**Kick-off: AC servo motor with holding brake and multi-turn encoder**

The national postal operator is tendering for motors to drive the lifting gates and diverters in its parcel halls. It needs 5,000 a year. Gates must stay up when power fails, and must know their position when it returns.

- **Output:** 1 kW; 3.05 N m continuous at stall, 7.91 N m peak; up to 3,500 rpm. The operator keeps its 230 V three-phase drives, which give 4.3 A rms, or 13.6 A for 3 s.
- **Brake:** holds 4.2 N m without power; released by 24 V DC, ±10 %. It is for holding, not for routine stopping.
- **Encoder:** sine/cosine, 1,024 cycles a turn, 4,096 turns, absolute.
- **Rotor inertia:** at most 1.2 kg cm² with brake, so that the drives' settings still work.
- **Mounting:** IEC 60072 flange FF100: 80 j6 spigot, four 7 mm holes on a 100 mm circle, M6 screws and washers fitted from the motor side. Shaft end 16 j6, reaching 40 mm from the face, with 5 mm key and M5 thread.
- **Belt load:** 500 N radially at mid shaft end, for 20,000 h at top speed.
- **Room:** body within 100 mm square and 210 mm behind the mounting face. The connectors may reach 100 mm from the shaft axis. This applies with cables leaving toward the shaft end; fitters must be able to redirect them through half a turn.
- **Cables:** existing M23 plugs, 9-place power and 17-place feedback.
- **Mass:** at most 5.5 kg; one fitter works overhead.
- **Surroundings:** dry halls, paper dust, 40 °C; IP50.
- **Service:** the operator's depot changes encoders without drawing the rotor. Bearings and seals must be catalogue sizes from several makers.
- **Cost:** the award goes largely on price. Aim for a works cost of €430.

We machine, wind, balance and assemble here. Our regular suppliers cover forgings, plastics, sheet metal, castings in iron and light alloys, springs, profiles, rubber, gears, pressings, electronics, heat treatment and finishing.

---

Positions are measured back from the mounting face.

## What the belt and the drive ask

**1. Settle the load cases.** The belt pulls with 500 N, 20 mm in front of the face. With bearing centres at 15 and 141.5 mm, the front bearing carries 500 × 161.5/126.5 = 638 N and the rear one 138 N. At 3,500 rpm, 1 kW needs 1,000/366.5 = 2.73 N m, so the 3.05 N m stall torque governs the winding's heat.

**2. Choose the front bearing by life.** A 6203 (about 9.95 kN) lasts (9,950/638)³ million turns, or 18,000 h at top speed, and misses the target. A 6303 (about 13.5 kN) reaches 45,000 h. The lightly loaded rear end takes a 6202. Both are catalogue sizes.

**3. Check the shaft's strength.** At the 16.6 mm undercut under the front bearing's rear edge, bending is 16.7 N m and the stress 37 MPa before notch effect. A notch factor of 3 would make it 111 MPa; 42CrMo4 bears over 300 MPa. Peak torque adds about 10 MPa of shear in the 16 mm end.

## Fitting the motor between four mounting screws

**4. Put a plain tube between two shields.** A one-piece cast pot would save a joint. Over 141 mm, however, 1.5° of draft costs 3.7 mm a side, all to be machined away. An extrusion has no draft to machine away, which serves the cost aim. Aluminium throughout the frame serves the mass limit.

**5. Relieve the tube's corners.** The body is 89.4 mm square. Its corners stay 6.2 mm clear of the mounting screw axes, enough for a 12 mm washer. The shield screws sit 15° away from the mounting holes, with their front heads sunk below the mounting face.

**6. Place the brake between stator and rear bearing.** Behind the rear shield it would share the encoder's bay, where lining dust is unwelcome. It would also shorten the bearing span by some 34 mm and raise the front load to about 690 N.

## Torque from 4.3 amperes without a heavy rotor

**7. Wind twelve separate teeth.** The slot openings are under 2 mm. Winding through them fills perhaps 45 % of the slot. An open tooth takes 205 turns of 0.425 mm wire: 29 mm² of copper in 48.6 mm², or 60 %. Copper loss is then about 64 W at 4.3 A, where the other way gives about 85 W. The teeth are welded into an 80 mm ring, 51 mm long.

**8. Keep the bore at 40 mm.** With eight poles, 3 mm magnets, a winding factor of 0.84 and an assumed 0.97 T in the gap, the torque constant is 3/√2 × 2 × 205 × 0.84 × 0.97 × 0.020 × 0.051 = 0.72 N m/A. That gives 3.1 N m at 4.3 A. A 48 mm bore would give more, but its magnets and core alone would reach about 1.4 kg cm², even with the core's holes enlarged in proportion. As chosen, magnets make 0.33 and the pierced core 0.31; with shaft, hub and disc the total is about 1.0.

**9. Hold the stator at any heat.** The ring is 0.1 mm larger than its seat when cold. With the housing at 110 °C and the iron at 115 °C only about 0.02 mm is left, so a 3 mm pin in a tooth's notch takes the torque: 7.91/0.040 = 198 N.

## Holding the gate with the power off

**10. Let nine springs apply the brake.** Each gives 37 N, on two friction faces at 25.3 mm mean radius. At friction 0.28 and with springs 10 % weak, they hold 333 × 0.9 × 2 × 0.0253 × 0.28 = 4.2 N m. At 0.35 they hold 5.9 N m.

**11. Keep the air gap at 0.15 mm.** At 21.6 V and 130 °C the 1,230-turn coil gives 387 ampere-turns, and the pull should be about 580 N against 333 N of springs. The collars that set the gap are graded in 0.02 mm steps and picked to suit the measured armature and disc.

**12. Drive the disc by a 26 mm square hub.** The disc floats along it, so both linings share the load.

## An encoder the depot can change

**13. Draw the encoder into a taper.** An M4 centre screw pulls its 1:10 shaft into the rotor. With that screw out, an M5 screw in the encoder's nose forces the taper apart. A flat spring-steel arm stops the body turning while letting it follow the shaft: about 12 N for 0.1 mm.

**14. Let the cover carry both connectors.** Bought M23 elbows swivel through 180°. Their leads form tied loops behind the seat and end in latching plugs, so the cover can be held aside. The stator's leads pass the 73 mm brake in the 3 mm between it and the 79 mm bore, under tape. Their sockets snap into one slot in the rear shield.

## Making

- **Shields and cover:** die-cast A380, machined only at joints, seats and holes. At 5,000 a year this beats milling from block. Walls are drafted and thick places cored.
- **Housing:** 6063-T6 extrusion, bored, drilled, tapped and painted.
- **Stator and rotor sheets:** stamped from one 0.5 mm M400-50A strip. The rotor sheet carries magnet ribs half the skew off its key, so turning over half the stack skews the rows by 7.5°.
- **Tooth caps:** moulded PBT-GF30; one shape serves both ends.
- **Shaft:** 42CrMo4, turned, milled and ground.
- **Brake:** turned S235 magnet body; blanked and ground armature and plate; C45 hub from square bar; 303 collars turned from bar.
- **Torque arm:** blanked from hard 301 strip.
- **Balance plates:** blanked 6061, reamed. **Connection board:** FR4. **Brake springs:** coiled from spring wire.
- **Bought:** bearings, encoder, connectors, magnets, friction disc, clips, O-rings, flange sealant, keys and screws.

## Assembly

1. Wind the teeth, weld the ring, add thermal switch and connection board, and impregnate.
2. Warm the housing to 150 °C, insert the stator from the front and press in the pin.
3. Build the rotor, band its magnets and balance it.
4. Fit the front bearing in its shield, and the shield on the housing.
5. Screw the brake to the rear shield. Free it with 24 V and join it to the rotor in the open. Add rear bearing, wave spring and clips.
6. Lead this unit into the stator on a mandrel, passing the sockets through the slot before the shield seats.
7. Fit encoder, earth tab and plugs, lay a bead of sealant on the joint and fit the cover.

To change an encoder: cover off, plug out, centre screw and two arm screws out, taper forced off. The rotor stays in place. The new encoder is aligned to the rotor's magnets before it is tightened. The cover goes back on a cleaned joint and a new bead.

## Check against the brief

- **Continuous torque and 1 kW:** to be tested at 40 °C. The estimate of 3.1 N m has only 2 % in hand, before seal drag; the winding should run near 110 °C. Flux and drag must be worked out before release, and the stack lengthened if they leave less than 3.05 N m.
- **Peak torque:** to be tested; about 8.7 N m estimated at 13.6 A.
- **Speed:** to be tested. Back-EMF at 3,500 rpm is about 0.72 × 366.5/√3 = 152 V between lines, below 230 V; the winding's own drop must be added.
- **Brake holding:** to be tested; 4.2 N m at the worst friction, with almost no margin. Springs of 41 N would put a tenth in hand; the coil's pull must be worked out against them. **Release at 21.6 V:** to be tested, with the coil's heat at 26.4 V.
- **Encoder:** met by the bought unit, 1,024 cycles and 4,096 turns, absolute, so the gate's position is known when power returns.
- **Inertia:** met by calculation, about 1.0 of the 1.2 kg cm² allowed.
- **Flange and shaft end:** flange met, with an 80 mm spigot and four 7.2 mm holes on a 100 mm circle. The shaft reaches 40 mm but is 16 mm for only 36 mm of its length and widens to 17 mm close to the face, so a hub cannot touch the face. The operator has yet to say whether its hubs fit; if they don't, the step must move back behind the face. The rear shield overhangs the two mounting screws on the connector side, which need an angled key.
- **Bearing life:** met by calculation, 45,000 h against 20,000 h; grease life is to be tested, and worked out for the bearing's measured temperature.
- **Room:** met, at 89.5 mm square with labels, 187.5 mm long, and 86.4 mm from axis to connector top, against 100, 210 and 100 mm. Turned rearward, a connector reaches 217 mm and leaves that room.
- **Cable plugs and half turn:** met by 9- and 17-place M23 receptacles that swivel 180°.
- **Mass:** 4.7 kg estimated; to be weighed.
- **IP50:** to be tested. There is no shaft seal; the front bearing's own seals keep dust out.
- **Encoder change:** to be tried. The rotor stays in place, but the taper has no key, so the depot needs the means to align the new encoder. Before its first change we supply it with a setting box, made up of the encoder maker's reader, a 24 V supply for the brake and a current-limited one for the winding. The box reads the encoder, frees the brake, draws the rotor to a known angle with direct current through two phases, and lets the brake grip again before the centre screw is tightened, since its 3 N m or so could turn the rotor against the current alone. The box has still to be built and tried. For setting and a first run the gate must first be propped and then uncoupled from the motor; it could otherwise drop or be driven the wrong way.
- **Catalogue bearings and seals:** met. Bearings and O-rings are catalogue sizes. A cover gasket would have to be cut for this motor, so the cover closes on a bead of soft flange sealant, which several makers stock; the depot has to clean the joint and lay a new bead at each encoder change.
- **Cost:** not costed; a costing against the €430 is due before the bid. The extruded housing, die castings, shared sheet strip and single tooth cap serve it.

One hazard stays open: nothing retains the shaft in front of its bearing. A hard inward push can move the rotor 0.5 mm before the wave spring goes solid. A 17 mm shaft circlip in front of the bearing must stop this; it isn't in the model yet.

Still open:

- **Sealant for the cover:** holds up release until the joint has passed the IP50 test.

design.py (build123d, millimetres) builds the pieces and their assembly, and ends with product, the parts list, where each made piece names the folder of its shop programs. Its other words: bodies: what moves as one, the first standing still; joins: how the copies of a body hold; joints: a tree, each at 0 in the pose drawn; holds_by: the pair that keeps a setting, or hand, or load; flexible: thin and springy; stops: copies that meet at the end of a range; springs: their two ends; cables: drawn only; order: each copy with the way it comes from, and how far; show: about six seconds of the product at work; stands: false if it is held, hung or bolted down; mounted: what a wall, door or bench holds; in_place: wound, tied or threaded where it sits; carries: the load of its use; yearly: how many are made in a year; spec: the ratings, loads, sizes and flows of such a product; drives: what moves each axis; tools: tool points with their payload. Part 1 of 3:

FILE: design.py
"""AC servo motor, 1 kW, 100 mm bolt circle, with holding brake and multi-turn encoder.

Motor coordinates: Z runs rearward from the mounting face, the connectors stand on the -X side, and +Y points to the floor.
"""
from functools import cache
from itertools import combinations
from math import cos, dist, hypot, radians, sin, sqrt, tan

from build123d import *


# ---- Frame
SIDE, LENGTH = 89.4, 187.5
HALF = SIDE / 2
STOCK = 0.5  # left on die castings wherever they are machined
DRAFT, CORE_DRAFT = 1.5, 3
LEAD_IN = 0.5
PITCH = {3: 0.5, 4: 0.7, 5: 0.8}
CLEARANCE = {3: 3.4, 4: 4.5}
TIE_R, TIE_THREAD = 47, 10.5
FRONT_TIES, REAR_TIES = (60, 150, 240, 330), (30, 120, 240, 330)
DOWEL_D, DOWEL_L, FRONT_DOWEL, REAR_DOWELS = 3, 12, (24, -41), ((23.3, 40), (23.3, -40))
DOWEL_TIGHT, DOWEL_FREE, DOWEL_DEPTH = 2.98, 3.1, 6
SPIGOT_BORE, SPIGOT_D = 81, 80.95
RING_BORE, RING_CORD, RING_ROOT, RING_GROOVE, RING_AT = 78, 1.5, 78.6, 2, 2

# ---- Front shield: IEC 60072 flange FF100
FLANGE_T, FLANGE_R = 9.9, 5.5
BOLT_CIRCLE, BOLT_D, BOLT_MOUTH = 100, 7.2, 7.7  # holes 7 H14
PILOT_D, PILOT_H, PILOT_BORE = 80, 2.8, 73
HUB_D, HUB_H = 53, 2
HUB_STEP_D, HUB_STEP_Z, POCKET_Z = 56.5, 7, 12.5
RIB_W, RIB_Z, RIB_STEP_D, RIB_STEP_Z = 19, 1.5, 57.4, -0.5
MARK_D, MARK_R, MARK_ANGLE, MARK_DEPTH = 5.2, 32.4, 9, 0.2
NOTCH_R, NOTCH_Z, NOTCH_LIP = 4, 6.5, 2
FRONT_BACK_Z, FRONT_HUB_Z, FRONT_LIP_D = 16, 24.5, 41
RIB_CORE, RIB_CORE_R, RIB_CORE_Z = (7.5, 13), 33, 5
FLANGE_CORE, FLANGE_CORE_R, FLANGE_CORE_W, FLANGE_CORE_Z = ((14, 50), (71, 76)), 42.4, 2.4, 3.5
FLANGE_CORE_BAY, DOWEL_BAY = (39, 23.5, 3.3), (25.5, -35.5, 2)  # place and radius

# ---- Bearings, clips and wave spring: bore, outside, width
FRONT_BEARING, FRONT_BEARING_Z, FRONT_LAND_D = (17, 47, 14), 8, 24.5  # 6303-2RS
REAR_BEARING, REAR_BEARING_Z, REAR_LAND_D = (15, 35, 11), 136, 21.4  # 6202-2Z C3
FRONT_SEAT_D, REAR_SEAT_D = 46.99, 35.02  # M7 and G7
SEAL_D, SEAL_T = 39.5, 1
SUPPORT = (37, 46.9, 1)  # DIN 988, its thickness picked to take up the end play
FRONT_CLIP, FRONT_CLIP_ANGLE = (49.5, 1.75, 1.85), 51  # DIN 472: groove diameter, thickness, groove width
REAR_CLIP, SHAFT_CLIP, HUB_CLIP = (37, 1.5, 1.6), (14.3, 1, 1.1), (17, 1.2, 1.3)  # DIN 472 and DIN 471
WAVE, WAVE_STRIP = (28.5, 34.6, 1), 0.5  # as fitted; it goes solid, and stops the rotor, after 0.5 of inward travel
REAR_SHIM = (25, 34.9, 1)  # DIN 988, its thickness picked to give the wave spring its fitted height
ABUTMENT = (15.1, 21, 1.5)  # DIN 988 S, widens the shaft's shoulder for the 6202
FRONT_SEAT_Z = FRONT_BEARING_Z + FRONT_BEARING[2]
FRONT_CLIP_Z = FRONT_BEARING_Z - SUPPORT[2] - FRONT_CLIP[1]
REAR_SEAT_Z = REAR_BEARING_Z + REAR_BEARING[2]
REAR_SHOULDER_Z = REAR_BEARING_Z - ABUTMENT[2]

# ---- Stator housing
HOUSING_END = 151
HOUSING_L = HOUSING_END - FLANGE_T
RELIEF, RELIEF_WEB, RELIEF_R, EDGE_R = 28, 34, 6, 1  # the reliefs clear an M6 washer, ISO 7089
LAND_D, LAND_L, RUN_OUT = 104, 70, (102.8, 2)  # the edges are skimmed true for the chuck, up to a run-out groove
HOUSING_BORE, STATOR_SEAT_D, HOUSING_RECESS = 79, 79.9, 9  # the seat is 0.1 tight cold, and 0.02 with the housing at 110 C and the iron at 115 C
LOCK_PIN, LOCK_ANGLE, LOCK_NOTCH = (3, 6), 90, (3.1, 1.5)  # a pin in the housing's underside takes the stator's torque at any heat

# ---- Stator: twelve wound teeth, four in parallel to a phase; when hot, 3.1 N m at 4.3 A and 8.7 N m at 13.6 A
TEETH, STATOR_D, STATOR_BORE, STACK_Z = 12, 80, 40, 34
SHEET, SHEETS = 0.5, 102
STACK_L = SHEET * SHEETS
STACK_END, STACK_MIDDLE = STACK_Z + STACK_L, STACK_Z + STACK_L / 2
TOOTH_ANGLE = 360 / TEETH
TOOTH_W, TIP_W, SHOULDER_X, SHOULDER_ANGLE, YOKE_X, SLOT_R = 6.5, 8.6, 21.6, 30, 35, 0.5
TONGUE_R, TONGUE_AT, SEAM_R, PEG_HOLE, PEG_X = 0.9, 37.9, 0.5, 2, 36.5
FILM, LINER_LEG, LINER_FLAP_X, LINER_CUFF = 0.25, 2.3, 21, 2
WIRE, COIL_X, COIL_BUILD = 0.425, (22, YOKE_X - FILM), 2.1
CAP_WALL, CAP_BRIDGE, CAP_R, CAP_H, CAP_BACK = 1.2, 3, 1, 10, 38.2
CAP_INNER, CAP_WINGS = (8, 6), (18.4, 5)  # width and height
POST_W, POST_SLOT, POST_FLOOR, PEG = 4.2, 1.9, 6.8, (1.9, 3)
PIN_D, PIN_L, PIN_GRIP, PIN_AT, PIN_Z = 1, 10, 0.01, (36.6, 5), 3
BOARD_D, BOARD_BORE, BOARD_T = 78, 44, 1.6
BOARD_Z = STACK_END + CAP_H
TAPE_L = 14.5  # insulates the pins and the board from the housing
PIN_HOLE, LEAD_HOLE, LEAD_R = 1.2, 1.3, 37
PHASE_ANGLES, THERMAL_ANGLE, BOARD_NOTCH = (165, 180, 195), 225, (3.2, 35.5)  # the thermal leads pass the board in a notch
SWITCH, SWITCH_AT, SWITCH_ANGLE = (5, 8, 2), (25.5, -1), 210
SLEEVE_WALL, SLEEVE_OVERHANG = 0.5, 2.5
POWER_WIRE, SMALL_WIRE, SIGNAL_WIRE = 1.6, 1.2, 0.9  # AWG 18, 22 and 26, insulated with PTFE
LEAD_TAPE, LEAD_TAPE_Z, LEAD_TAPE_ANGLES = (25, 0.15), 104, (150, 240)

# ---- Rotor: 1.0 kg cm2 with the brake disc
SHAFT_D, SHAFT_OUT, SHAFT_STEP_Z, SHAFT_CHAMFER = 16, 40, -4, 0.7  # IEC 60072 shaft end, j6
END_THREAD, END_MOUTH = 12.5, 6.2
KEY, KEYWAY_W, KEY_DEPTH, KEY_ANGLE = (5, 5, 25), 4.98, 3, -36  # DIN 6885, keyway P9
COLLAR_D, CORE_SEAT_D, HUB_SEAT_D, NECK_D, SHAFT_END = 23, 19.04, 18.03, 17.9, 152
JOURNAL_FIT, UNDERCUT = 0.01, (1.1, 0.2)
TAPER_D, TAPER_L, TAPER, TAPER_THREAD = 9.25, 10.5, 0.1, 21.5  # encoder socket, 1 in 10
POLES, CORE_D, CORE_BORE, CORE_HOLE, CORE_HOLE_R = 8, 32.5, 19, 4.5, 12.85
MAGNET_T, MAGNET_ANGLE, SKEW, BAND_T = 3, 36, 7.5, 0.25
POLE_ANGLE, POLE_RIB_H, MAGNET_PLAY = 360 / POLES, 0.6, 0.3  # the play is in degrees
CORE_KEY, CORE_KEY_DEPTH, CORE_NOTCH = (3, 3, 50), 1.8, (3.1, 10.9)
BALANCE_D, BALANCE_T = 38, 2.5
MAGNET_L = STACK_L / 2

# ---- Brake: nine springs of 37 N, on two faces at 25.3 mm radius, give 5.9 N m at a friction of 0.35,
# and still the rated 4.2 N m at 0.28 with the springs 10 % weak. At 130 C and 21.6 V the coil frees it across twice the air gap.
BRAKE_D, BRAKE_BORE, BRAKE_L, BRAKE_BACK, BRAKE_R, AIR_GAP = 73, 25, 23, 135, 32, 0.15
BRAKE_POCKET, BRAKE_PILOT, BRAKE_LEAD, BRAKE_LEAD_ANGLE = (38, 57, 17), (41, 2), (4, 24.5), 225
BRAKE_SCREWS, BRAKE_COLLARS = (0, 120, 240), (30, 150, 270)
BRAKE_SPRINGS = [a + b for a in BRAKE_SCREWS for b in (55, 75, 95)]
SPRING_D, SPRING_WIRE, SPRING_L, SPRING_FREE, SPRING_COILS, SPRING_POCKET = 4.8, 0.8, 13, 18.7, 10, 5.1
ARMATURE_T, PLATE_T, PLATE_BORE, HEAD_NOTCH, GUIDE_NOTCH = 3.8, 2.8, 44, 8.5, 6.6
DISC_D, DISC_T, LINING_BORE, LINING_H, DISC_PLAY = 56, 4, 45, 0.3, 0.1  # D9 on the h9 square, so that the disc still floats on the hub as pressed and phosphated
DISC_BOSS, DISC_WEB, DISC_RECESS = (42, 4.5), 5, 36
SQUARE, SQUARE_D, SQUARE_L, SQUARE_Z, SQUARE_BORE, SQUARE_LEAD_IN = 26, 33, 12, 94, 18, 0.8
HUB_KEY, HUB_KEY_Z, HUB_KEYWAY = (5, 5, 10), 96, 11.3  # DIN 6885
GUIDE_D, GUIDE_BORE, GUIDE_THREAD, SUNK_HEAD = 6.5, 3.2, 10.5, 6.72
GUIDE_L = AIR_GAP + ARMATURE_T + DISC_T  # graded in steps of 0.02, and picked to suit the armature and disc as measured
POLE_Z = BRAKE_BACK - BRAKE_L
ARMATURE_Z = POLE_Z - AIR_GAP - ARMATURE_T
DISC_Z = ARMATURE_Z - DISC_T
PLATE_Z = DISC_Z - PLATE_T

# ---- Rear shield, from the face that meets the housing
REAR_T, SEAT_W = 4, 74
REAR_SPIGOT_L, REAR_SPIGOT_BORE, REAR_HUB_D, NOSE_L, BORE_CORES_MEET = 7, 73.5, 43.5, 1.5, -8
PAD_Z, PAD_D, PAD_THREAD, REAR_RIB = BRAKE_BACK - HOUSING_END, 8.5, 13.5, 3
REAR_RECESS, FLEX_RECESS = (46, 2.5), (51, 0.7)  # diameter and depth
REAR_BOSS_D, REAR_BOSS_L, REAR_THREAD = 8.5, 8.5, {3: 6.5, 4: 8}
EARTH_R, EARTH_ANGLE = 32, 150
SOCKET_X, SOCKET_W, SOCKET_PITCH, SOCKET_Z, PLUG_Z = -31, 7, 3, (-3, 9), 12
SOCKETS = POWER_SOCKET, BRAKE_SOCKET, THERMAL_SOCKET = (4.6, 7), (-1.5, 5), (-6.1, 4)  # place along Y and length
LATCH, LATCH_Z = (0.5, 1.6), (5.5, 7.2)  # height and width
REAR_FACE = HOUSING_END + REAR_T

# ---- Encoder and torque arm
ENCODER_D, ENCODER_L, ENCODER_FOOT_H, ENCODER_SHAFT_D, ENCODER_SCREW_Z = 50, 26, 1.5, 12, 172
ENCODER_PORT, ENCODER_PORT_ANGLE, ENCODER_PORT_Z, LATCH_ARM = (4, 9, 6), 205, 168, (7, 0.7)
BACK_OFF = (5, 7)  # thread in the nose of the encoder's shaft: an M5 screw forces the taper out
ARM_T, ARM_LINK, ARM_BAR, ARM_SLOT, ARM_TAB, ARM_BORE = 0.5, 1.5, 6, 1.2, 7, 14
ARM_HALF, ARM_ROOTS = (14.5, 20), (-8, 10)  # the middle plate, and the X and Y at which the links leave it
ARM_IN_R, ARM_IN, ARM_OUT_R, ARM_OUT = 19, (210, 330), 30, (65, 295)
ENCODER_Z = REAR_FACE + ARM_T

# ---- Rear cover
COVER_Z = REAR_FACE  # the joint closes metal to metal on a bead of soft flange sealant
COVER_L = LENGTH - COVER_Z
COVER_WALL, SEAT_WALL, COVER_DRAFT, COVER_CORE_DRAFT, COVER_EDGE = 2.6, 4.5, 0.9, 1.75, 1.5
PILLAR_CORES_MEET = 14
COVER_STEP, COVER_SLOPE = (-18.5, -15), ((RELIEF, 30), (39, 18.5))
COVER_R, COVER_SCREWS, COVER_BOSS_D, COVER_SINK = 35, (45, 135, 225, 315), 8.5, (7.5, 4)

# ---- Connectors: M23 right-angle receptacles on 28 mm flanges
PORT_Y, PORT_Z, PORT_D = 20, 171, 18
BUSH_BORE, BUSH_RIBS, BUSH_L, BUSH_FLANGE = 16.4, 18.08, 5.4, (20, 1)
FOOT, FOOT_T, FOOT_HOLES, NECK, NECK_H, NECK_BLEND = 28, 4.5, 22.6, 25, 13, 0.7
SWIVEL_D, SWIVEL_L, PASSAGE_D = 21.5, 3, 17.5
ELBOW_D, ELBOW_H, COLLAR_X, MOUTH_X, MOUTH_D, MOUTH_BORE = 26.4, 28.5, (24, 36), 46, 21, 19.6
SPINE_W, SPINE_FLANK = 4.5, 45
INSERT_X = 22
POWER_PINS = [(2, 6, a) for a in (86, 148, 212, 274)] + [(1, 0, 0), (1, 3.6, 0)]  # diameter, radius, angle from the motor's side
POWER_EMPTY = [(6.6, 31), (7.2, 0), (6.6, -31)]
SIGNAL_PLACES = [(5.9, 360 / 11 * k - 4) for k in range(11)] + [(3, 72 * k - 22) for k in range(5)] + [(0, 0)]
SIGNAL_EMPTY = (6, 9, 10, 11, 14, 15, 16)
RATING_LABEL, WARNING_LABEL, LABEL_T = (44, 56, 110), (20, 32, 112), 0.1  # width, length, place

FOOTED = (Align.CENTER, Align.CENTER, Align.MIN)
HUNG = (Align.CENTER, Align.CENTER, Align.MAX)


# ---- Sketches and features that several pieces share
def polar(r, angle):
    return r * cos(radians(angle)), r * sin(radians(angle))


def circle_of(r, angles, z=0):
    return [(*polar(r, a), z) for a in angles]


def slope(angle):
    return tan(radians(angle))


def mirrored(half):
    return half + [(x, -y, *r) for x, y, *r in reversed(half)]


def quartered(corner):
    return [(x * c - y * s, x * s + y * c, *r) for c, s in ((1, 0), (0, 1), (-1, 0), (0, -1)) for x, y, *r in corner]


def outline(points, plane=Plane.XY):
    """A closed outline; a third number rounds that corner."""
    with BuildSketch(plane) as sketch:
        Polygon(*[p[:2] for p in points], align=None)
        for x, y, *r in points:
            if r:
                fillet(sketch.vertices().sort_by_distance((x, y, 0))[0], r[0])
    return sketch.sketch


def sharp_corners(wire):
    edges = wire.order_edges()
    return [wire.vertices().sort_by_distance(b @ 0)[0] for a, b in zip(edges, edges[1:] + edges[:1]) if (a % 1).dot(b % 0) < 0.99]


def section(points):
    """Half a section, radius and Z, to revolve about the axis."""
    return outline(points, Plane.XZ)


def tube(bore, d, z0, z1):
    return section([(bore / 2, z0), (d / 2, z0), (d / 2, z1), (bore / 2, z1)])


def tap_drill(d, thread):
    """Diameter and full depth of the hole under a thread."""
    return d - PITCH[d], thread + 3.5 * PITCH[d]


@cache
def tapped_hole(d, thread):
    """Runs from the origin toward +Z, with its mouth and the drill's point."""
    core, deep = tap_drill(d, thread)
    with BuildPart() as hole:
        revolve(section([(0, 0), (d / 2 + 0.2, 0), (d / 2, 0.2), (d / 2, thread), (core / 2, thread), (core / 2, deep), (0, deep + core / 2 / slope(59))]), Axis.Z)
    return hole.part


@cache
def dowel_hole(d, deep):
    with BuildPart() as hole:
        revolve(section([(0, 0), (d / 2 + 0.3, 0), (d / 2, 0.3), (d / 2, deep), (0, deep + d / 2 / slope(59))]), Axis.Z)
    return hole.part


def downward(places):
    return [Location(p, (180, 0, 0)) for p in places]


def spigot(face, length, way):
    """The turned spigot of a shield, from the joint face to its end, with O-ring groove and lead-in."""
    r, root = SPIGOT_D / 2, RING_ROOT / 2
    steps = [(r, 0), (r, RING_AT), (root, RING_AT), (root, RING_AT + RING_GROOVE), (r, RING_AT + RING_GROOVE), (r, length - 1), (r - LEAD_IN, length)]
    return [(x, face + way * z) for x, z in steps]


def body_corner(half=HALF):
    return [(half, RELIEF, EDGE_R), (RELIEF_WEB, RELIEF, RELIEF_R), (RELIEF, RELIEF_WEB, RELIEF_R), (RELIEF, half, EDGE_R)]


# ---- Front shield
def flange_outline(z, notched):
    half = HALF - (FLANGE_T - z) * slope(DRAFT)
    x, y = polar(TIE_R, FRONT_TIES[0])
    bottom = y - NOTCH_R
    ramp = x - NOTCH_R * slope(22.5)
    notch = [(x + NOTCH_R, half, NOTCH_LIP), (x + NOTCH_R, bottom, NOTCH_R - 0.1), (ramp, bottom, NOTCH_R - 0.1), (ramp - half + bottom, half, NOTCH_LIP)]
    return outline(quartered([(half, half, FLANGE_R - HALF + half)] + (notch if notched else [])), Plane.XY.offset(z))


@cache
def front_casting():
    bore, core = FRONT_BEARING[1] / 2 - STOCK, slope(CORE_DRAFT)
    top, rim, back, end = -HUB_H - STOCK, -PILOT_H - STOCK, FRONT_BACK_Z, FRONT_HUB_Z
    with BuildPart() as casting:
        extrude(flange_outline(FLANGE_T + STOCK, False), NOTCH_Z - FLANGE_T - STOCK, taper=DRAFT)
        extrude(flange_outline(NOTCH_Z, True), -NOTCH_Z - STOCK, taper=DRAFT)
        revolve(section([(0, rim), (PILOT_D / 2 + STOCK, rim), (PILOT_D / 2 + STOCK + 0.1, 0), (SPIGOT_D / 2 + STOCK + 0.2, FLANGE_T), (SPIGOT_D / 2 + STOCK, back),
                         (HUB_STEP_D / 2 - 0.5, back, 0.8), (HUB_STEP_D / 2 - 0.8, end, 1.5), (0, end)]), Axis.Z)
        # The recess between hub and pilot ring, and the cored bearing bore
        hub, wall = HUB_D / 2 + (RIB_Z - top) * core, PILOT_BORE / 2 - (RIB_Z - rim) * core
        revolve(section([(0, rim), (0, end), (FRONT_LIP_D / 2, end), (FRONT_LIP_D / 2 - 0.2, FRONT_SEAT_Z - STOCK), (bore - 0.5, FRONT_SEAT_Z - STOCK, 0.8), (bore + 0.3, top),
                         (HUB_D / 2, top), (hub, RIB_Z), (wall, RIB_Z), (PILOT_BORE / 2, rim)]), Axis.Z, mode=Mode.SUBTRACT)
        # Four pockets leave four ribs
        with BuildPart(mode=Mode.PRIVATE) as pocket:
            with BuildSketch(Plane.XY.offset(RIB_Z)) as mouth:
                Circle(wall - 0.05)
                Circle(hub + 0.05, mode=Mode.SUBTRACT)
                with Locations((RIB_W / 2, RIB_W / 2)):
                    Rectangle(HALF, HALF, align=Align.MIN, mode=Mode.INTERSECT)
                fillet(mouth.vertices(), 1.4)
            extrude(amount=POCKET_Z - RIB_Z, taper=CORE_DRAFT)
            fillet(pocket.edges().group_by(Axis.Z)[-1], 0.7)
        with PolarLocations(0, 4, 45):
            add(pocket.part, mode=Mode.SUBTRACT)
        # The hub widens deep in the pockets, and has a step on each rib
        revolve(section([(hub - 1, HUB_STEP_Z), (HUB_STEP_D / 2, HUB_STEP_Z, 0.5), (HUB_STEP_D / 2 + (POCKET_Z + 1 - HUB_STEP_Z) * core, POCKET_Z + 1), (hub - 1, POCKET_Z + 1)]), Axis.Z)
        with BuildSketch(Plane.XY.offset(RIB_Z)):
            Circle(RIB_STEP_D / 2)
            Circle(hub - 1, mode=Mode.SUBTRACT)
            with PolarLocations(HUB_D / 2, 4, 45):
                Rectangle(RIB_W, RIB_W - 0.1, mode=Mode.INTERSECT)
        extrude(amount=RIB_STEP_Z - RIB_Z, taper=CORE_DRAFT)
        # Ejector marks on the ribs
        with Locations(*circle_of(MARK_R, [45 + 90 * k + a for k in range(4) for a in (-MARK_ANGLE, MARK_ANGLE)], RIB_Z)):
            Cone(MARK_D / 2, MARK_D / 2 - 0.05, MARK_DEPTH, align=FOOTED, mode=Mode.SUBTRACT)
        # The ribs are cored from behind
        with BuildSketch(Plane.XY.offset(back)):
            with PolarLocations(RIB_CORE_R, 4, 45):
                RectangleRounded(*RIB_CORE, 2)
        extrude(amount=RIB_CORE_Z - back, taper=CORE_DRAFT, mode=Mode.SUBTRACT)
        # So is the flange, where the housing covers it
        with BuildSketch(Plane.XY.offset(FLANGE_T + STOCK)):
            for corner in range(0, 360, 90):
                for start, end in FLANGE_CORE:
                    SlotArc(Edge.make_circle(FLANGE_CORE_R, start_angle=corner + start, end_angle=corner + end), FLANGE_CORE_W)
        deep = FLANGE_T + STOCK - FLANGE_CORE_Z
        extrude(amount=-deep, taper=CORE_DRAFT, mode=Mode.SUBTRACT)
        for x, y, r in quartered([FLANGE_CORE_BAY])[:3] + [DOWEL_BAY]:  # the fourth corner holds the dowel
            with Locations((x, y, FLANGE_CORE_Z)):
                Cone(r - deep * core, r, deep, align=FOOTED, mode=Mode.SUBTRACT)
        # Cored mounting holes
        with Locations(*circle_of(BOLT_CIRCLE / 2, range(45, 360, 90), -STOCK)):
            Cone(BOLT_D / 2 - 0.3, BOLT_D / 2 - 0.9, FLANGE_T + 2 * STOCK, align=FOOTED, mode=Mode.SUBTRACT)
    return casting.part


def make_front_shield():
    bore, groove, far = FRONT_SEAT_D / 2, FRONT_CLIP[0] / 2, SIDE
    with BuildPart() as shield:
        add(front_casting())
        # Mounting face, pilot, hub face, bearing bore and circlip groove
        revolve(section([(far, 0), (PILOT_D / 2, 0), (PILOT_D / 2, LEAD_IN - PILOT_H), (PILOT_D / 2 - LEAD_IN, -PILOT_H), (HUB_D / 2 + 1, -PILOT_H), (HUB_D / 2 + 1, -HUB_H),
                         (bore + 0.3, -HUB_H), (bore, LEAD_IN - HUB_H), (bore, FRONT_CLIP_Z), (groove, FRONT_CLIP_Z), (groove, FRONT_CLIP_Z + FRONT_CLIP[2]),
                         (bore, FRONT_CLIP_Z + FRONT_CLIP[2]), (bore, FRONT_SEAT_Z), (0, FRONT_SEAT_Z), (0, -2 * PILOT_H), (far, -2 * PILOT_H)]), Axis.Z, mode=Mode.SUBTRACT)
        # Joint face and spigot
        revolve(section([(far, FLANGE_T), *spigot(FLANGE_T, FRONT_BACK_Z - FLANGE_T, 1), (far, FRONT_BACK_Z)]), Axis.Z, mode=Mode.SUBTRACT)
        with Locations(*downward(circle_of(BOLT_CIRCLE / 2, range(45, 360, 90)))):
            CounterSinkHole(BOLT_D / 2, BOLT_MOUTH / 2, counter_sink_angle=90)
        with Locations(*circle_of(TIE_R, FRONT_TIES)):
            Hole(CLEARANCE[4] / 2)
        with Locations(*downward([(*FRONT_DOWEL, FLANGE_T)])):
            add(dowel_hole(DOWEL_TIGHT, DOWEL_DEPTH + 1), mode=Mode.SUBTRACT)
    return shield.part


# ---- Stator housing
def housing_bore():
    """Radius and Z of the bore, from the front face: recess, stator seat, shoulder, brake room, recess."""
    recess, seat, room = SPIGOT_BORE / 2, STATOR_SEAT_D / 2, HOUSING_BORE / 2
    start, shoulder, rear = STACK_Z - FLANGE_T, STACK_END - FLANGE_T, HOUSING_L - HOUSING_RECESS
    return [(recess + LEAD_IN, 0), (recess, 1), (recess, start - 3), (seat, start - 1), (seat, shoulder), (room, shoulder),
            (room, rear), (recess, rear + 1), (recess, HOUSING_L - 1), (recess + LEAD_IN, HOUSING_L)]


def make_stator_housing():
    with BuildPart() as housing:
        extrude(outline(quartered(body_corner())), HOUSING_L)
        revolve(section([(0, 0), *housing_bore(), (0, HOUSING_L)]), Axis.Z, mode=Mode.SUBTRACT)
        revolve(tube(LAND_D, 2 * SIDE, 0, LAND_L), Axis.Z, mode=Mode.SUBTRACT)
        revolve(tube(RUN_OUT[0], 2 * SIDE, LAND_L - RUN_OUT[1], LAND_L), Axis.Z, mode=Mode.SUBTRACT)
        with Locations(Rot(0, 0, LOCK_ANGLE) * Pos(HALF, 0, STACK_MIDDLE - FLANGE_T) * Rot(0, -90, 0)):
            add(dowel_hole(DOWEL_TIGHT, LOCK_PIN[1]), mode=Mode.SUBTRACT)
        with Locations(*circle_of(TIE_R, FRONT_TIES), *downward(circle_of(TIE_R, REAR_TIES, HOUSING_L))):
            add(tapped_hole(4, TIE_THREAD), mode=Mode.SUBTRACT)
        with Locations(FRONT_DOWEL, *downward([(*place, HOUSING_L) for place in REAR_DOWELS])):
            add(dowel_hole(DOWEL_FREE, DOWEL_DEPTH + 1), mode=Mode.SUBTRACT)
    return housing.part


# ---- Stator
def slot_side():
    """One side of a tooth, from the bore to the yoke."""
    rise = (TIP_W - TOOTH_W) / 2
    return [(STATOR_BORE / 2 - 2, TIP_W / 2), (SHOULDER_X - rise * slope(SHOULDER_ANGLE), TIP_W / 2), (SHOULDER_X, TOOTH_W / 2, SLOT_R), (YOKE_X, TOOTH_W / 2, SLOT_R),
            (YOKE_X, YOKE_X * slope(TOOTH_ANGLE / 2)), polar(STATOR_D / 2 + 3, TOOTH_ANGLE / 2)]


def make_stator_lamination():
    with BuildPart() as lamination:
        with BuildSketch():
            add(outline(mirrored(slot_side())[::-1]))
            Circle(STATOR_D / 2, mode=Mode.INTERSECT)
            Circle(STATOR_BORE / 2, mode=Mode.SUBTRACT)
            with Locations(polar(TONGUE_AT, TOOTH_ANGLE / 2)):
                Circle(TONGUE_R - 0.03)
            with Locations(polar(TONGUE_AT, -TOOTH_ANGLE / 2)):
                Circle(TONGUE_R, mode=Mode.SUBTRACT)
            with Locations(*circle_of(STATOR_D / 2, (-TOOTH_ANGLE / 2, TOOTH_ANGLE / 2))):
                Circle(SEAM_R, mode=Mode.SUBTRACT)
            with Locations((PEG_X, 0)):
                Circle(PEG_HOLE / 2, mode=Mode.SUBTRACT)
            with Locations((STATOR_D / 2, 0)):
                RectangleRounded(2 * LOCK_NOTCH[1], LOCK_NOTCH[0], 0.2, mode=Mode.SUBTRACT)
        extrude(amount=SHEET)
    return lamination.part


def make_slot_liner():
    """Wraps one side of a coil, and stands proud of the stack at both ends. It lies on the tooth's shoulder, its side and the yoke;
    after winding its flap is folded down the middle of the slot, so that two films part the phases."""
    y, inner, middle = TOOTH_W / 2, SLOT_R - FILM, slope(TOOTH_ANGLE / 2)
    tip = (SHOULDER_X - LINER_LEG * sin(radians(SHOULDER_ANGLE)), y + LINER_LEG * cos(radians(SHOULDER_ANGLE)))
    (dx, dy), flap = polar(FILM, SHOULDER_ANGLE), FILM / cos(radians(TOOTH_ANGLE / 2))
    outside = [tip, (SHOULDER_X, y, SLOT_R), (YOKE_X, y, SLOT_R), (YOKE_X, YOKE_X * middle), (LINER_FLAP_X, LINER_FLAP_X * middle)]
    inside = [(LINER_FLAP_X, LINER_FLAP_X * middle - flap), (COIL_X[1], COIL_X[1] * middle - flap), (COIL_X[1], y + FILM, inner),
              (SHOULDER_X + FILM * slope(45 - SHOULDER_ANGLE / 2), y + FILM, inner), (tip[0] + dx, tip[1] + dy)]
    with BuildPart() as liner:
        extrude(outline(outside + inside), STACK_L / 2 + LINER_CUFF, both=True)
    return liner.part


def make_tooth_cap():
    """Stands between the cuffs of two liners, which lap it on bridge and cheeks."""
    y, cheek_x, (inner_w, inner_h) = TOOTH_W / 2, SHOULDER_X - CAP_WALL, CAP_INNER
    with BuildPart() as cap:
        # The rounded bridge that the wire runs over, and the inner cheek, which follows the tooth's tip
        extrude(outline([(-y, 0), (y, 0), (y, CAP_BRIDGE, CAP_R), (-y, CAP_BRIDGE, CAP_R)], Plane.YZ.offset(SHOULDER_X)), YOKE_X + 0.5 - SHOULDER_X)
        extrude(outline(mirrored([(COIL_X[0], y), (SHOULDER_X, y), (SHOULDER_X - (inner_w / 2 - y) * slope(SHOULDER_ANGLE), inner_w / 2), (cheek_x, inner_w / 2)])), inner_h, taper=1)
        # Outer cheek, its wings, sole and two terminal posts
        for x1, place, width, height in ((YOKE_X + CAP_WALL, 0, 2 * PIN_AT[1], CAP_H - 1), (YOKE_X + CAP_WALL, 0, *CAP_WINGS), (CAP_BACK, 0, 2 * PIN_AT[1], CAP_WALL),
                                         *[(CAP_BACK, side * PIN_AT[1], POST_W, CAP_H) for side in (1, -1)]):
            with BuildSketch():
                with Locations(((YOKE_X + x1) / 2, place)):
                    Rectangle(x1 - YOKE_X, width)
            extrude(amount=height, taper=1)
        # The bridge is cored from below
        with BuildSketch():
            with Locations(((COIL_X[0] + YOKE_X) / 2, 0)):
                RectangleRounded(YOKE_X - COIL_X[0] - CAP_WALL, TOOTH_W - 2 * CAP_WALL, 0.5)
        extrude(amount=CAP_BRIDGE - CAP_WALL, taper=1, mode=Mode.SUBTRACT)
        with BuildSketch(Plane.XY.offset(POST_FLOOR)):
            with Locations((PIN_AT[0], PIN_AT[1]), (PIN_AT[0], -PIN_AT[1])):
                Rectangle(2 * POST_W, POST_SLOT)
        extrude(amount=CAP_H, taper=-1, mode=Mode.SUBTRACT)
        with Locations((*PIN_AT, PIN_Z), (PIN_AT[0], -PIN_AT[1], PIN_Z)):
            Cylinder((PIN_D - PIN_GRIP) / 2, POST_FLOOR - PIN_Z, align=FOOTED, mode=Mode.SUBTRACT)
        with Locations((PEG_X, 0)):
            Cone(PEG[0] / 2 - 0.05, PEG[0] / 2, PEG[1], align=HUNG)
    return cap.part


def make_coil():
    """205 turns, built up to the liners' flaps, with each end wrapped three times round a terminal pin; one solid"""
    wide, long, deep = TOOTH_W + 2 * FILM, STACK_L + 2 * CAP_BRIDGE, COIL_X[1] - COIL_X[0]
    with BuildPart() as coil:
        with BuildSketch(Plane.YZ.offset(COIL_X[0])):
            RectangleRounded(wide + 2 * COIL_BUILD, long + 2 * COIL_BUILD, CAP_R + COIL_BUILD)
        extrude(amount=deep, taper=-TOOTH_ANGLE / 2)
        with BuildSketch(Plane.YZ.offset(COIL_X[0])):
            RectangleRounded(wide, long, CAP_R)
        extrude(amount=deep, mode=Mode.SUBTRACT)
        chamfer(coil.faces().sort_by(Axis.X)[-1].inner_wires()[0].edges(), SLOT_R - FILM)
        with Locations(*[(PIN_AT[0], side * PIN_AT[1], STACK_L / 2 + POST_FLOOR) for side in (1, -1)]):
            Box(4, WIRE, WIRE, align=(Align.MAX, Align.CENTER, Align.MIN))
            Cylinder(PIN_D / 2 + WIRE, 3 * WIRE, align=FOOTED)
            Cylinder(PIN_D / 2, 3 * WIRE, align=FOOTED, mode=Mode.SUBTRACT)
    return coil.part


def make_pin(d, length, chamfer_size):
    with BuildPart() as pin:
        Cylinder(d / 2, length, align=FOOTED)
        chamfer(pin.edges().filter_by(GeomType.CIRCLE), chamfer_size)
    return pin.part


def turned_by(angle, x, y):
    return x * cos(radians(angle)) - y * sin(radians(angle)), x * sin(radians(angle)) + y * cos(radians(angle))


PIN_PLACES = [turned_by(TOOTH_ANGLE * k, PIN_AT[0], side * PIN_AT[1]) for k in range(TEETH) for side in (-1, 1)]
LEAD_PLACES = [polar(LEAD_R, a) for a in PHASE_ANGLES]


def make_connection_board():
    """Carries the winding's nets only."""
    width, root = BOARD_NOTCH
    with BuildPart() as board:
        with BuildSketch():
            Circle(BOARD_D / 2)
            Circle(BOARD_BORE / 2, mode=Mode.SUBTRACT)
            with Locations(Rot(0, 0, THERMAL_ANGLE) * Pos(root + width, 0)):
                SlotCenterToCenter(width, width, mode=Mode.SUBTRACT)
        extrude(amount=BOARD_T)
        with Locations(*PIN_PLACES):
            Hole(PIN_HOLE / 2)
        with Locations(*LEAD_PLACES):
            Hole(LEAD_HOLE / 2)
    return board.part


# The thermal switch lies in its sleeve on the sloping end of a coil
SWITCH_SEAT = CAP_BRIDGE + COIL_BUILD + (SWITCH_AT[0] - COIL_X[0]) * slope(TOOTH_ANGLE / 2)
SWITCH_PLACE = Rot(0, 0, SWITCH_ANGLE) * Pos(*SWITCH_AT, STACK_END + SWITCH_SEAT) * Rot(0, -TOOTH_ANGLE / 2, 0) * Pos(0, 0, SLEEVE_WALL + SWITCH[2] / 2)


def make_thermal_switch():
    with BuildPart() as switch:
        with BuildSketch(Plane.XZ):
            RectangleRounded(SWITCH[0], SWITCH[2], 0.5)
        extrude(amount=SWITCH[1] / 2, both=True)
    return switch.part


def make_switch_sleeve():
    """Closed at one end; at the other it reaches over the root of the leads."""
    with BuildPart() as sleeve:
        for wall, mode in ((SLEEVE_WALL, Mode.ADD), (0, Mode.SUBTRACT)):
            with BuildSketch(Plane.XZ.offset(SWITCH[1] / 2 + wall)):
                RectangleRounded(SWITCH[0] + 2 * wall, SWITCH[2] + 2 * wall, 0.5 + wall)
            extrude(amount=-SWITCH[1] - SLEEVE_OVERHANG - wall, mode=mode)
    return sleeve.part


def lane(d):
    """Radius at which a lead lies on the housing's bore."""
    return (HOUSING_BORE - d) / 2 - 0.05


def make_lead_tape():
    """Sticks to the housing's bore and bridges each of the stator's leads, so that the brake passes them."""
    (width, film), r, (start, end) = LEAD_TAPE, HOUSING_BORE / 2, LEAD_TAPE_ANGLES
    runs = [(a, POWER_WIRE, POWER_WIRE + 0.1) for a in PHASE_ANGLES] + [(THERMAL_ANGLE, SIGNAL_WIRE, 2 * SIGNAL_WIRE + 0.3)]
    with BuildPart() as tape:
        with BuildSketch():
            Circle(r)
            Circle(r - film, mode=Mode.SUBTRACT)
            for grow, mode in ((film, Mode.ADD), (0, Mode.SUBTRACT)):
                for angle, d, wide in runs:
                    with Locations(Rot(0, 0, angle) * Pos(r, 0)):
                        RectangleRounded(2 * (d + 0.1 + grow), wide + 2 * grow, d / 2 + grow, mode=mode)
            Circle(r, mode=Mode.INTERSECT)
            Polygon((0, 0), polar(2 * r, start), polar(2 * r, end), align=None, mode=Mode.INTERSECT)
        extrude(amount=width)
    return tape.part


# ---- Rotor
FRONT_JOURNAL_D, REAR_JOURNAL_D = FRONT_BEARING[0] + JOURNAL_FIT, REAR_BEARING[0] + JOURNAL_FIT
COLLAR_END, SQUARE_END = STACK_Z - BALANCE_T, SQUARE_Z + SQUARE_L


def shaft_front(extra=0):
    """Radius and Z from the tip to the collar; extra is what the grinder takes."""
    tip, journal = SHAFT_D / 2 + extra, FRONT_JOURNAL_D / 2 + extra
    return [(tip - SHAFT_CHAMFER - extra, -SHAFT_OUT), (tip, SHAFT_CHAMFER + extra - SHAFT_OUT), (tip, SHAFT_STEP_Z + 2 * extra), (journal, SHAFT_STEP_Z + 1 + 2 * extra),
            (journal, FRONT_SEAT_Z), (COLLAR_D / 2 - 0.3, FRONT_SEAT_Z), (COLLAR_D / 2, FRONT_SEAT_Z + 0.3)]


def shaft_rear(extra=0):
    """Radius and Z from the rear end to the collar."""
    journal, neck, hub, core = REAR_JOURNAL_D / 2 + extra, NECK_D / 2, HUB_SEAT_D / 2 + extra, CORE_SEAT_D / 2
    return [(journal - LEAD_IN - extra, SHAFT_END), (journal, SHAFT_END - LEAD_IN - extra), (journal, REAR_SHOULDER_Z), (neck - 0.3, REAR_SHOULDER_Z), (neck, REAR_SHOULDER_Z - 0.3),
            (neck, SQUARE_END + 1), (hub, SQUARE_END), (hub, SQUARE_Z), (core - 0.15, SQUARE_Z), (core + extra, SQUARE_Z - 1 - extra / 0.15), (core + extra, COLLAR_END),
            (COLLAR_D / 2 - 0.3, COLLAR_END), (COLLAR_D / 2, COLLAR_END - 0.3)]


# Root diameter, start and width of the undercuts at the shoulders and of the circlip grooves
SHAFT_GROOVES = [(FRONT_BEARING[0] - 2 * UNDERCUT[1], FRONT_SEAT_Z - UNDERCUT[0], UNDERCUT[0]), (CORE_BORE - 2 * UNDERCUT[1], COLLAR_END, UNDERCUT[0]),
                 (SQUARE_BORE - 2 * UNDERCUT[1], SQUARE_Z, UNDERCUT[0]), (HUB_CLIP[0], SQUARE_END, HUB_CLIP[2]),
                 (REAR_BEARING[0] - 2 * UNDERCUT[1], REAR_SHOULDER_Z, UNDERCUT[0]), (SHAFT_CLIP[0], REAR_SEAT_Z, SHAFT_CLIP[2])]
# Seat diameter, middle, length, width and depth: the open keyway of the shaft end, and the closed ones for the core and the brake hub
KEYWAYS = [(SHAFT_D, KEY[2] / 2 - SHAFT_OUT, KEY[2] + KEY[0], KEYWAY_W, KEY_DEPTH), (CORE_BORE, STACK_MIDDLE, CORE_KEY[2] + CORE_KEY[0], CORE_KEY[0] - 0.02, CORE_KEY_DEPTH),
           (SQUARE_BORE, HUB_KEY_Z + HUB_KEY[2] / 2, HUB_KEY[2], KEYWAY_W, KEY_DEPTH)]


def make_shaft():
    with BuildPart() as shaft:
        revolve(section([(0, -SHAFT_OUT), *shaft_front(), *shaft_rear()[::-1], (0, SHAFT_END)]), Axis.Z)
        for root, z, width in SHAFT_GROOVES:
            revolve(tube(root, COLLAR_D, z, z + width), Axis.Z, mode=Mode.SUBTRACT)
        with Locations((0, 0, -SHAFT_OUT)):
            add(tapped_hole(5, END_THREAD), mode=Mode.SUBTRACT)
            Cone(END_MOUTH / 2, 0, END_MOUTH / 2 / slope(30), align=FOOTED, mode=Mode.SUBTRACT)
        # Taper socket and thread for the encoder
        with Locations(*downward([(0, 0, SHAFT_END)])):
            add(tapped_hole(4, TAPER_THREAD), mode=Mode.SUBTRACT)
            Cone(TAPER_D / 2, (TAPER_D - TAPER * TAPER_L) / 2, TAPER_L, align=FOOTED, mode=Mode.SUBTRACT)
        for d, middle, length, width, depth in KEYWAYS:
            with BuildSketch(Plane.YZ.offset(d / 2 - depth)):
                with Locations((0, middle)):
                    SlotOverall(length, width, rotation=90)
            extrude(amount=KEY[1], mode=Mode.SUBTRACT)
    return shaft.part


def make_key(size):
    with BuildPart() as key:
        Box(size[1], size[0], size[2], align=(Align.MIN, Align.CENTER, Align.MIN))
        chamfer(key.edges().filter_by(Axis.Z), 0.07 * size[0])
    return key.part


def make_hub_key():
    with BuildPart() as key:
        with BuildSketch(Plane.YZ):
            with Locations((0, HUB_KEY[2] / 2)):
                SlotOverall(HUB_KEY[2], HUB_KEY[0], rotation=90)
        extrude(amount=HUB_KEY[1])
    return key.part


def core_sheet(bore):
    """Ribs part the magnets. They stand half the skew off the key's notch, so the second half of the stack, turned over, gives the whole skew."""
    rib = POLE_ANGLE - MAGNET_ANGLE - MAGNET_PLAY
    with BuildSketch() as sheet:
        with PolarLocations(0, POLES, -SKEW / 2):
            Polygon((0, 0), polar(CORE_D, -rib / 2), polar(CORE_D, rib / 2), align=None)
        Circle(CORE_D / 2 + POLE_RIB_H, mode=Mode.INTERSECT)
        Circle(CORE_D / 2)
        Circle(bore / 2, mode=Mode.SUBTRACT)
        RectangleRounded(CORE_NOTCH[1], CORE_NOTCH[0], 0.2, align=(Align.MIN, Align.CENTER), mode=Mode.SUBTRACT)
        with PolarLocations(CORE_HOLE_R, POLES, POLE_ANGLE / 2):
            Circle(CORE_HOLE / 2, mode=Mode.SUBTRACT)
    return sheet.sketch


def make_rotor_lamination():
    with BuildPart() as lamination:
        extrude(core_sheet(CORE_BORE), SHEET)
    return lamination.part


def make_balance_plate():
    """Each rotor is balanced to G 2.5 by spot drilling its two plates; the spots differ from rotor to rotor and are left out"""
    with BuildPart() as plate:
        revolve(tube(CORE_BORE, BALANCE_D, 0, BALANCE_T), Axis.Z)
    return plate.part


def make_magnet():
    with BuildPart() as magnet:
        revolve(tube(CORE_D, CORE_D + 2 * MAGNET_T, 0, MAGNET_L).rotate(Axis.Z, -MAGNET_ANGLE / 2), Axis.Z, MAGNET_ANGLE)
    return magnet.part


def make_ring(bore, d, length):
    with BuildPart() as ring:
        revolve(tube(bore, d, 0, length), Axis.Z)
    return ring.part


# ---- Bearings, clips and seals
def raceway(r, width):
    return [(r, width / 2 - 2), (r - 1.2, width / 2, 2.5), (r, width / 2 + 2)]


def make_inner_ring(size, land, edge):
    bore, _, width = size
    with BuildPart() as ring:
        revolve(section([(bore / 2, 0, edge), (land / 2, 0), *raceway(land / 2, width), (land / 2, width), (bore / 2, width, edge)]), Axis.Z)
    return ring.part


def make_outer_ring(size, land, edge, sealed=False):
    """Outer ring with balls and cage as one solid"""
    _, d, width = size
    with BuildPart() as ring:
        revolve(section([(land / 2 + 0.02, 0), (d / 2, 0, edge), (d / 2, width, edge), (land / 2 + 0.02, width), *raceway(land / 2 + 0.02, width)[::-1]]), Axis.Z)
        for z in (0, width - SEAL_T - 0.3) if sealed else ():
            revolve(tube(land, SEAL_D, z, z + SEAL_T + 0.3), Axis.Z, mode=Mode.SUBTRACT)
    return ring.part


def make_circlip(groove, thickness, back, lug_r, eye, gap, inside=True):
    """As it sits in its groove, open toward +X; back is its greatest width."""
    way = 1 if inside else -1
    lug = abs(groove / 2 - lug_r)
    with BuildPart() as clip:
        with BuildSketch():
            if inside:
                Circle(groove / 2)
            with Locations((way * back / 4, 0)):
                Circle(groove / 2 - way * back * 0.75, mode=Mode.SUBTRACT if inside else Mode.ADD)
            with Locations(polar(lug_r, gap), polar(lug_r, -gap)):
                Circle(lug * 0.9)
                Circle(eye / 2, mode=Mode.SUBTRACT)
            if not inside:
                Circle(groove / 2, mode=Mode.SUBTRACT)
            mouth = gap - 50 * lug / lug_r
            Polygon((0, 0), polar(groove, -mouth), polar(groove, mouth), align=None, mode=Mode.SUBTRACT)
        extrude(amount=thickness)
    return clip.part


def make_wave_spring():
    """As fitted, its waves running straight across"""
    bore, d, high = WAVE
    strip, top = WAVE_STRIP, high - WAVE_STRIP
    crests = [(-18, 0), (-15, 0), (-10, top), (-7, top), (-1.5, 0), (1.5, 0), (7, top), (10, top), (15, 0), (18, 0)]
    with BuildPart() as spring:
        extrude(outline(crests + [(y, z + strip) for y, z in reversed(crests)], Plane.YZ), d, both=True)
        revolve(tube(bore, d, -1, high + 1), Axis.Z, mode=Mode.INTERSECT)
    return spring.part


def make_o_ring(bore, cord):
    with BuildPart() as ring:
        Torus((bore + cord) / 2, cord / 2)
    return ring.part


# ---- Brake
def make_brake_body():
    r, bore, pilot = BRAKE_D / 2, BRAKE_BORE / 2, BRAKE_PILOT[0] / 2
    with BuildPart() as body:
        revolve(section([(bore, 0), (r - 0.3, 0), (r, 0.3), (r, BRAKE_L - 0.3), (r - 0.3, BRAKE_L), (pilot + 0.3, BRAKE_L), (pilot, BRAKE_L - 0.3),
                         (pilot, BRAKE_L - BRAKE_PILOT[1]), (bore, BRAKE_L - BRAKE_PILOT[1])]), Axis.Z)
        revolve(tube(*BRAKE_POCKET[:2], 0, BRAKE_POCKET[2]), Axis.Z, mode=Mode.SUBTRACT)
        with Locations(*circle_of(BRAKE_R, BRAKE_SPRINGS)):
            Cylinder(SPRING_POCKET / 2, SPRING_L - AIR_GAP, align=FOOTED, mode=Mode.SUBTRACT)
        with Locations(*circle_of(BRAKE_R, BRAKE_SCREWS)):
            Hole(CLEARANCE[4] / 2)
        with Locations(*circle_of(BRAKE_R, BRAKE_COLLARS)):
            add(tapped_hole(3, GUIDE_THREAD), mode=Mode.SUBTRACT)
        with Locations(polar(BRAKE_LEAD[1], BRAKE_LEAD_ANGLE)):
            Hole(BRAKE_LEAD[0] / 2)
    return body.part


def notched_disc(bore, notches):
    with BuildSketch() as disc:
        Circle(BRAKE_D / 2)
        for width, angles in notches:
            with Locations(*[Rot(0, 0, a) * Pos(BRAKE_R + width / 2, 0) for a in angles]):
                SlotCenterToCenter(width, width, mode=Mode.SUBTRACT)
        fillet(sharp_corners(disc.wire()), 1)
        Circle(bore / 2, mode=Mode.SUBTRACT)
    return disc.sketch


def make_armature():
    with BuildPart() as armature:
        extrude(notched_disc(BRAKE_BORE, [(HEAD_NOTCH, BRAKE_SCREWS), (GUIDE_NOTCH, BRAKE_COLLARS)]), ARMATURE_T)
    return armature.part


def make_brake_plate():
    with BuildPart() as plate:
        extrude(notched_disc(PLATE_BORE, [(HEAD_NOTCH, BRAKE_SCREWS)]), PLATE_T)
        with Locations(*downward(circle_of(BRAKE_R, BRAKE_COLLARS))):
            CounterSinkHole(CLEARANCE[3] / 2, SUNK_HEAD / 2, counter_sink_angle=90)
    return plate.part


def make_brake_collar():
    with BuildPart() as collar:
        revolve(tube(GUIDE_BORE, GUIDE_D, 0, GUIDE_L), Axis.Z)
        chamfer(collar.edges().filter_by(GeomType.CIRCLE).group_by(SortBy.RADIUS)[-1], 0.3)
    return collar.part


def make_brake_hub():
    """Flats and corners have a lead-in at the end that enters the disc."""
    r, bore, lead_in = SQUARE_D / 2, SQUARE_BORE / 2, SQUARE_LEAD_IN
    with BuildPart() as hub:
        Box(SQUARE, SQUARE, SQUARE_L, rotation=(0, 0, 45), align=FOOTED)
        chamfer(hub.edges().group_by(Axis.Z)[-1], lead_in)
        revolve(section([(bore + 0.15, 0), (r - lead_in, 0), (r, lead_in), (r, SQUARE_L - lead_in), (r - lead_in, SQUARE_L), (bore + 0.15, SQUARE_L),
                         (bore, SQUARE_L - 0.15), (bore, 0.15)]), Axis.Z, mode=Mode.INTERSECT)
        Box(HUB_KEYWAY, HUB_KEY[0], SQUARE_L, align=(Align.MIN, Align.CENTER, Align.MIN), mode=Mode.SUBTRACT)
    return hub.part


def make_friction_disc():
    """Its boss reaches forward through the fixed plate, so that the hub drives it over the web's whole length and ends 2 mm short of the armature."""
    r, lining, boss, front, back = DISC_D / 2, LINING_BORE / 2, DISC_BOSS[0] / 2, -DISC_BOSS[1], DISC_WEB - DISC_BOSS[1]
    with BuildPart() as disc:
        revolve(section([(0, front), (boss, front), (boss, LINING_H), (lining, LINING_H), (lining, 0), (r, 0), (r, DISC_T), (lining, DISC_T), (lining, DISC_T - LINING_H),
                         (DISC_RECESS / 2, DISC_T - LINING_H), (DISC_RECESS / 2, back), (0, back)]), Axis.Z)
        with BuildSketch(Plane.XY.offset(front)):
            RectangleRounded(SQUARE + DISC_PLAY, SQUARE + DISC_PLAY, 3, rotation=45)
        extrude(amount=DISC_WEB, mode=Mode.SUBTRACT)
        chamfer(disc.faces().sort_by(Axis.Z)[0].inner_wires()[0].edges(), LEAD_IN)
    return disc.part


# ---- Rear shield
def rear_outline():
    """The housing's section, filled out to the connector seat."""
    corner, seat = body_corner(), SEAT_W / 2
    return mirrored(corner + [(-RELIEF, HALF, EDGE_R), (-RELIEF, seat, 2 * EDGE_R), (-HALF, seat, EDGE_R)])


REAR_BOSSES = circle_of(COVER_R, COVER_SCREWS) + circle_of(ARM_OUT_R, ARM_OUT) + circle_of(EARTH_R, [EARTH_ANGLE])
NOSE_D = BRAKE_PILOT[0] - 0.05

@cache
def rear_casting():
    bore, hub, nose, core = REAR_BEARING[1] / 2 - STOCK, REAR_HUB_D / 2, PAD_Z - NOSE_L - STOCK, slope(CORE_DRAFT)
    floor = REAR_T - REAR_RECESS[1]
    with BuildPart() as casting:
        extrude(outline(rear_outline(), Plane.XY.offset(-STOCK)), REAR_T + 2 * STOCK, taper=DRAFT)
        revolve(section([(0, nose), (hub - 0.5, nose), (hub, -3, 1), (hub + 4, -STOCK, 1), (REAR_SPIGOT_BORE / 2 - REAR_SPIGOT_L * core, -STOCK, 0.8), (REAR_SPIGOT_BORE / 2, -REAR_SPIGOT_L),
                         (SPIGOT_D / 2 + STOCK, -REAR_SPIGOT_L), (SPIGOT_D / 2 + STOCK + 0.2, 0), (0, 0)]), Axis.Z)
        # Three pads for the brake, each tied to the hub by a rib
        with BuildSketch(Plane.XY.offset(PAD_Z - STOCK)):
            with Locations(*[p[:2] for p in circle_of(BRAKE_R, BRAKE_SCREWS)]):
                Circle(PAD_D / 2)
        extrude(amount=STOCK - PAD_Z, taper=-DRAFT)
        with BuildSketch(Plane.XY.offset(PAD_Z + 2)):
            with Locations(*[Rot(0, 0, a) * Pos((hub + BRAKE_R) / 2 - 2, 0) for a in BRAKE_SCREWS]):
                Rectangle(BRAKE_R - hub, REAR_RIB)
        extrude(amount=-PAD_Z - 2, taper=-DRAFT)
        # Bosses under the threads of the cover, the torque arm and the earth screw
        with Locations(*REAR_BOSSES):
            Cone(REAR_BOSS_D / 2 - 0.5, REAR_BOSS_D / 2, REAR_BOSS_L, align=HUNG)
        # Webs between bosses that stand close together, and out to the spigot
        posts = REAR_BOSSES + circle_of(BRAKE_R, BRAKE_SCREWS)
        pairs = [(a, b) for a, b in combinations(posts, 2) if dist(a, b) < 1.3 * REAR_BOSS_D]
        for a, b in pairs + [(a, tuple(Vector(a).normalized() * (REAR_SPIGOT_BORE / 2 + 1))) for a in posts[len(COVER_SCREWS):]]:
            with BuildSketch(Plane(Vector(a) + (0, 0, 1 - REAR_SPIGOT_L), x_dir=Vector(b) - Vector(a), z_dir=(0, 0, 1))):
                Rectangle(dist(a, b), REAR_RIB + 1 if a in REAR_BOSSES else PAD_D - 1.5, align=(Align.MIN, Align.CENTER))
            extrude(amount=REAR_SPIGOT_L - 0.7, taper=-CORE_DRAFT)
        # The bearing bore, cored from both ends, and the recess behind it
        revolve(section([(0, nose), (bore + 0.2, nose), (bore - 0.3, BORE_CORES_MEET), (bore + 0.2, floor), (REAR_RECESS[0] / 2, floor, 0.8), (REAR_RECESS[0] / 2 + 0.3, REAR_T - FLEX_RECESS[1]),
                         (FLEX_RECESS[0] / 2, REAR_T - FLEX_RECESS[1]), (FLEX_RECESS[0] / 2 + 0.2, REAR_T + STOCK), (0, REAR_T + STOCK)]), Axis.Z, mode=Mode.SUBTRACT)
        # The recess widens under the torque arm's outer links
        with BuildSketch(Plane.XY.offset(REAR_T + STOCK)):
            x, y = polar(ARM_OUT_R, ARM_OUT[0])
            with Locations((x - ARM_TAB / 2, 0)):
                RectangleRounded(x - ARM_TAB / 2 + ARM_HALF[0] + ARM_SLOT, 2 * (y + ARM_LINK / 2 + ARM_SLOT), 2, align=(Align.MAX, Align.CENTER))
        extrude(amount=-FLEX_RECESS[1] - STOCK, taper=3 * CORE_DRAFT, mode=Mode.SUBTRACT)
        # One slot takes the three sockets: each passes through it turned crosswise, flanges and all, and then snaps in from behind
        with BuildSketch(Plane.XY.offset(REAR_T + STOCK)):
            with Locations((SOCKET_X, 0)):
                RectangleRounded(SOCKET_W + 0.9, sum(length + 0.1 for _, length in SOCKETS) + 0.8, 1.2)
        extrude(amount=-REAR_T - 2, taper=CORE_DRAFT + 1, mode=Mode.SUBTRACT)
    return casting.part


REAR_CLIP_Z = REAR_SEAT_Z + WAVE[2] + REAR_SHIM[2]


def rear_bore():
    """Radius and Z of the bearing bore in the rear shield, from the front."""
    r, front, floor = REAR_SEAT_D / 2, PAD_Z - NOSE_L, REAR_T - REAR_RECESS[1]
    return [(r + 0.3, front), (r, front + 0.3), (r, floor - 0.3), (r + 0.3, floor)]


def make_rear_shield():
    far, front, groove_end = SIDE, PAD_Z - NOSE_L, REAR_CLIP_Z + REAR_CLIP[1] - HOUSING_END
    with BuildPart() as shield:
        add(rear_casting())
        # Joint face, spigot, brake pads and pilot, and the bearing bore
        revolve(section([(far, 0), *spigot(0, REAR_SPIGOT_L, -1), (SPIGOT_D / 2 - LEAD_IN, PAD_Z), (NOSE_D / 2, PAD_Z), (NOSE_D / 2, front + 0.3), (NOSE_D / 2 - 0.3, front),
                         *rear_bore(), (0, rear_bore()[-1][1]), (0, front - 2), (far, front - 2)]), Axis.Z, mode=Mode.SUBTRACT)
        revolve(tube(0, REAR_CLIP[0], groove_end - REAR_CLIP[2], groove_end), Axis.Z, mode=Mode.SUBTRACT)
        revolve(tube(0, 2 * far, REAR_T, 2 * REAR_T), Axis.Z, mode=Mode.SUBTRACT)
        with Locations(*circle_of(TIE_R, REAR_TIES)):
            Hole(CLEARANCE[4] / 2)
        with Locations(*REAR_DOWELS):
            Hole(DOWEL_TIGHT / 2)
        with Locations(*circle_of(BRAKE_R, BRAKE_SCREWS, PAD_Z)):
            add(tapped_hole(4, PAD_THREAD), mode=Mode.SUBTRACT)
        with Locations(*downward(circle_of(COVER_R, COVER_SCREWS, REAR_T))):
            add(tapped_hole(4, REAR_THREAD[4]), mode=Mode.SUBTRACT)
        with Locations(*downward(circle_of(ARM_OUT_R, ARM_OUT, REAR_T) + circle_of(EARTH_R, [EARTH_ANGLE], REAR_T))):
            add(tapped_hole(3, REAR_THREAD[3]), mode=Mode.SUBTRACT)
    return shield.part


def make_socket(length):
    """Snaps into the slot; a filled corner lets the plug in one way only, and the plug's latch catches in the side wall."""
    with BuildPart() as socket:
        with BuildSketch(Plane.XY.offset(SOCKET_Z[0])):
            RectangleRounded(SOCKET_W, length, 1)
        extrude(amount=SOCKET_Z[1] - SOCKET_Z[0])
        with Locations((0, 0, REAR_T)):
            Box(SOCKET_W + 2.6, length, 1, align=FOOTED)
        barb = [(SOCKET_W / 2, -2.5), (SOCKET_W / 2 + 0.6, -STOCK - 0.1), (SOCKET_W / 2, -STOCK - 0.1)]
        extrude(outline(barb + [(-x, z) for x, z in reversed(barb)], Plane.XZ), length / 2 - 1, both=True)
        extrude(plug_outline(length, 0.1, REAR_T - 1), SOCKET_Z[1], mode=Mode.SUBTRACT)
        with Locations((0, 0, LATCH_Z[0] - 0.1)):
            Box(SOCKET_W, LATCH[1] + 0.2, LATCH_Z[1] - LATCH_Z[0] + 0.15, align=(Align.MAX, Align.CENTER, Align.MIN), mode=Mode.SUBTRACT)
    return socket.part


def plug_outline(length, play, z):
    x, y = SOCKET_W / 2 - 1 + play, length / 2 - 1 + play
    return outline([(-x, -y), (x, -y), (x, y - 1), (x - 1, y), (-x, y)], Plane.XY.offset(z))


def make_plug(length):
    with BuildPart() as plug:
        extrude(plug_outline(length, 0.05, REAR_T - 1), SOCKET_Z[1] - REAR_T + 1)
        side = 1 - SOCKET_W / 2
        extrude(outline([(side, LATCH_Z[0]), (side, LATCH_Z[1]), (side - LATCH[0], LATCH_Z[1])], Plane.XZ), LATCH[1] / 2, both=True)
        with Locations((0, 0, SOCKET_Z[1])):
            Box(SOCKET_W, length, PLUG_Z - SOCKET_Z[1], align=FOOTED)
    return plug.part


LUG_T, LUG_W, LUG_REACH, LUG_H, LUG_ANGLE = 0.8, 4.8, 5, 9, 270  # DIN 46244 tab
EARTH_PLUG, EARTH_PLUG_Z = (2.4, 5.8, 12), 2.5
LOCK_WASHER = (3, 6, 0.4)  # captive on its screw, without its teeth
LUG_PLACE = Pos(*polar(EARTH_R, EARTH_ANGLE), REAR_FACE) * Rot(0, 0, LUG_ANGLE)
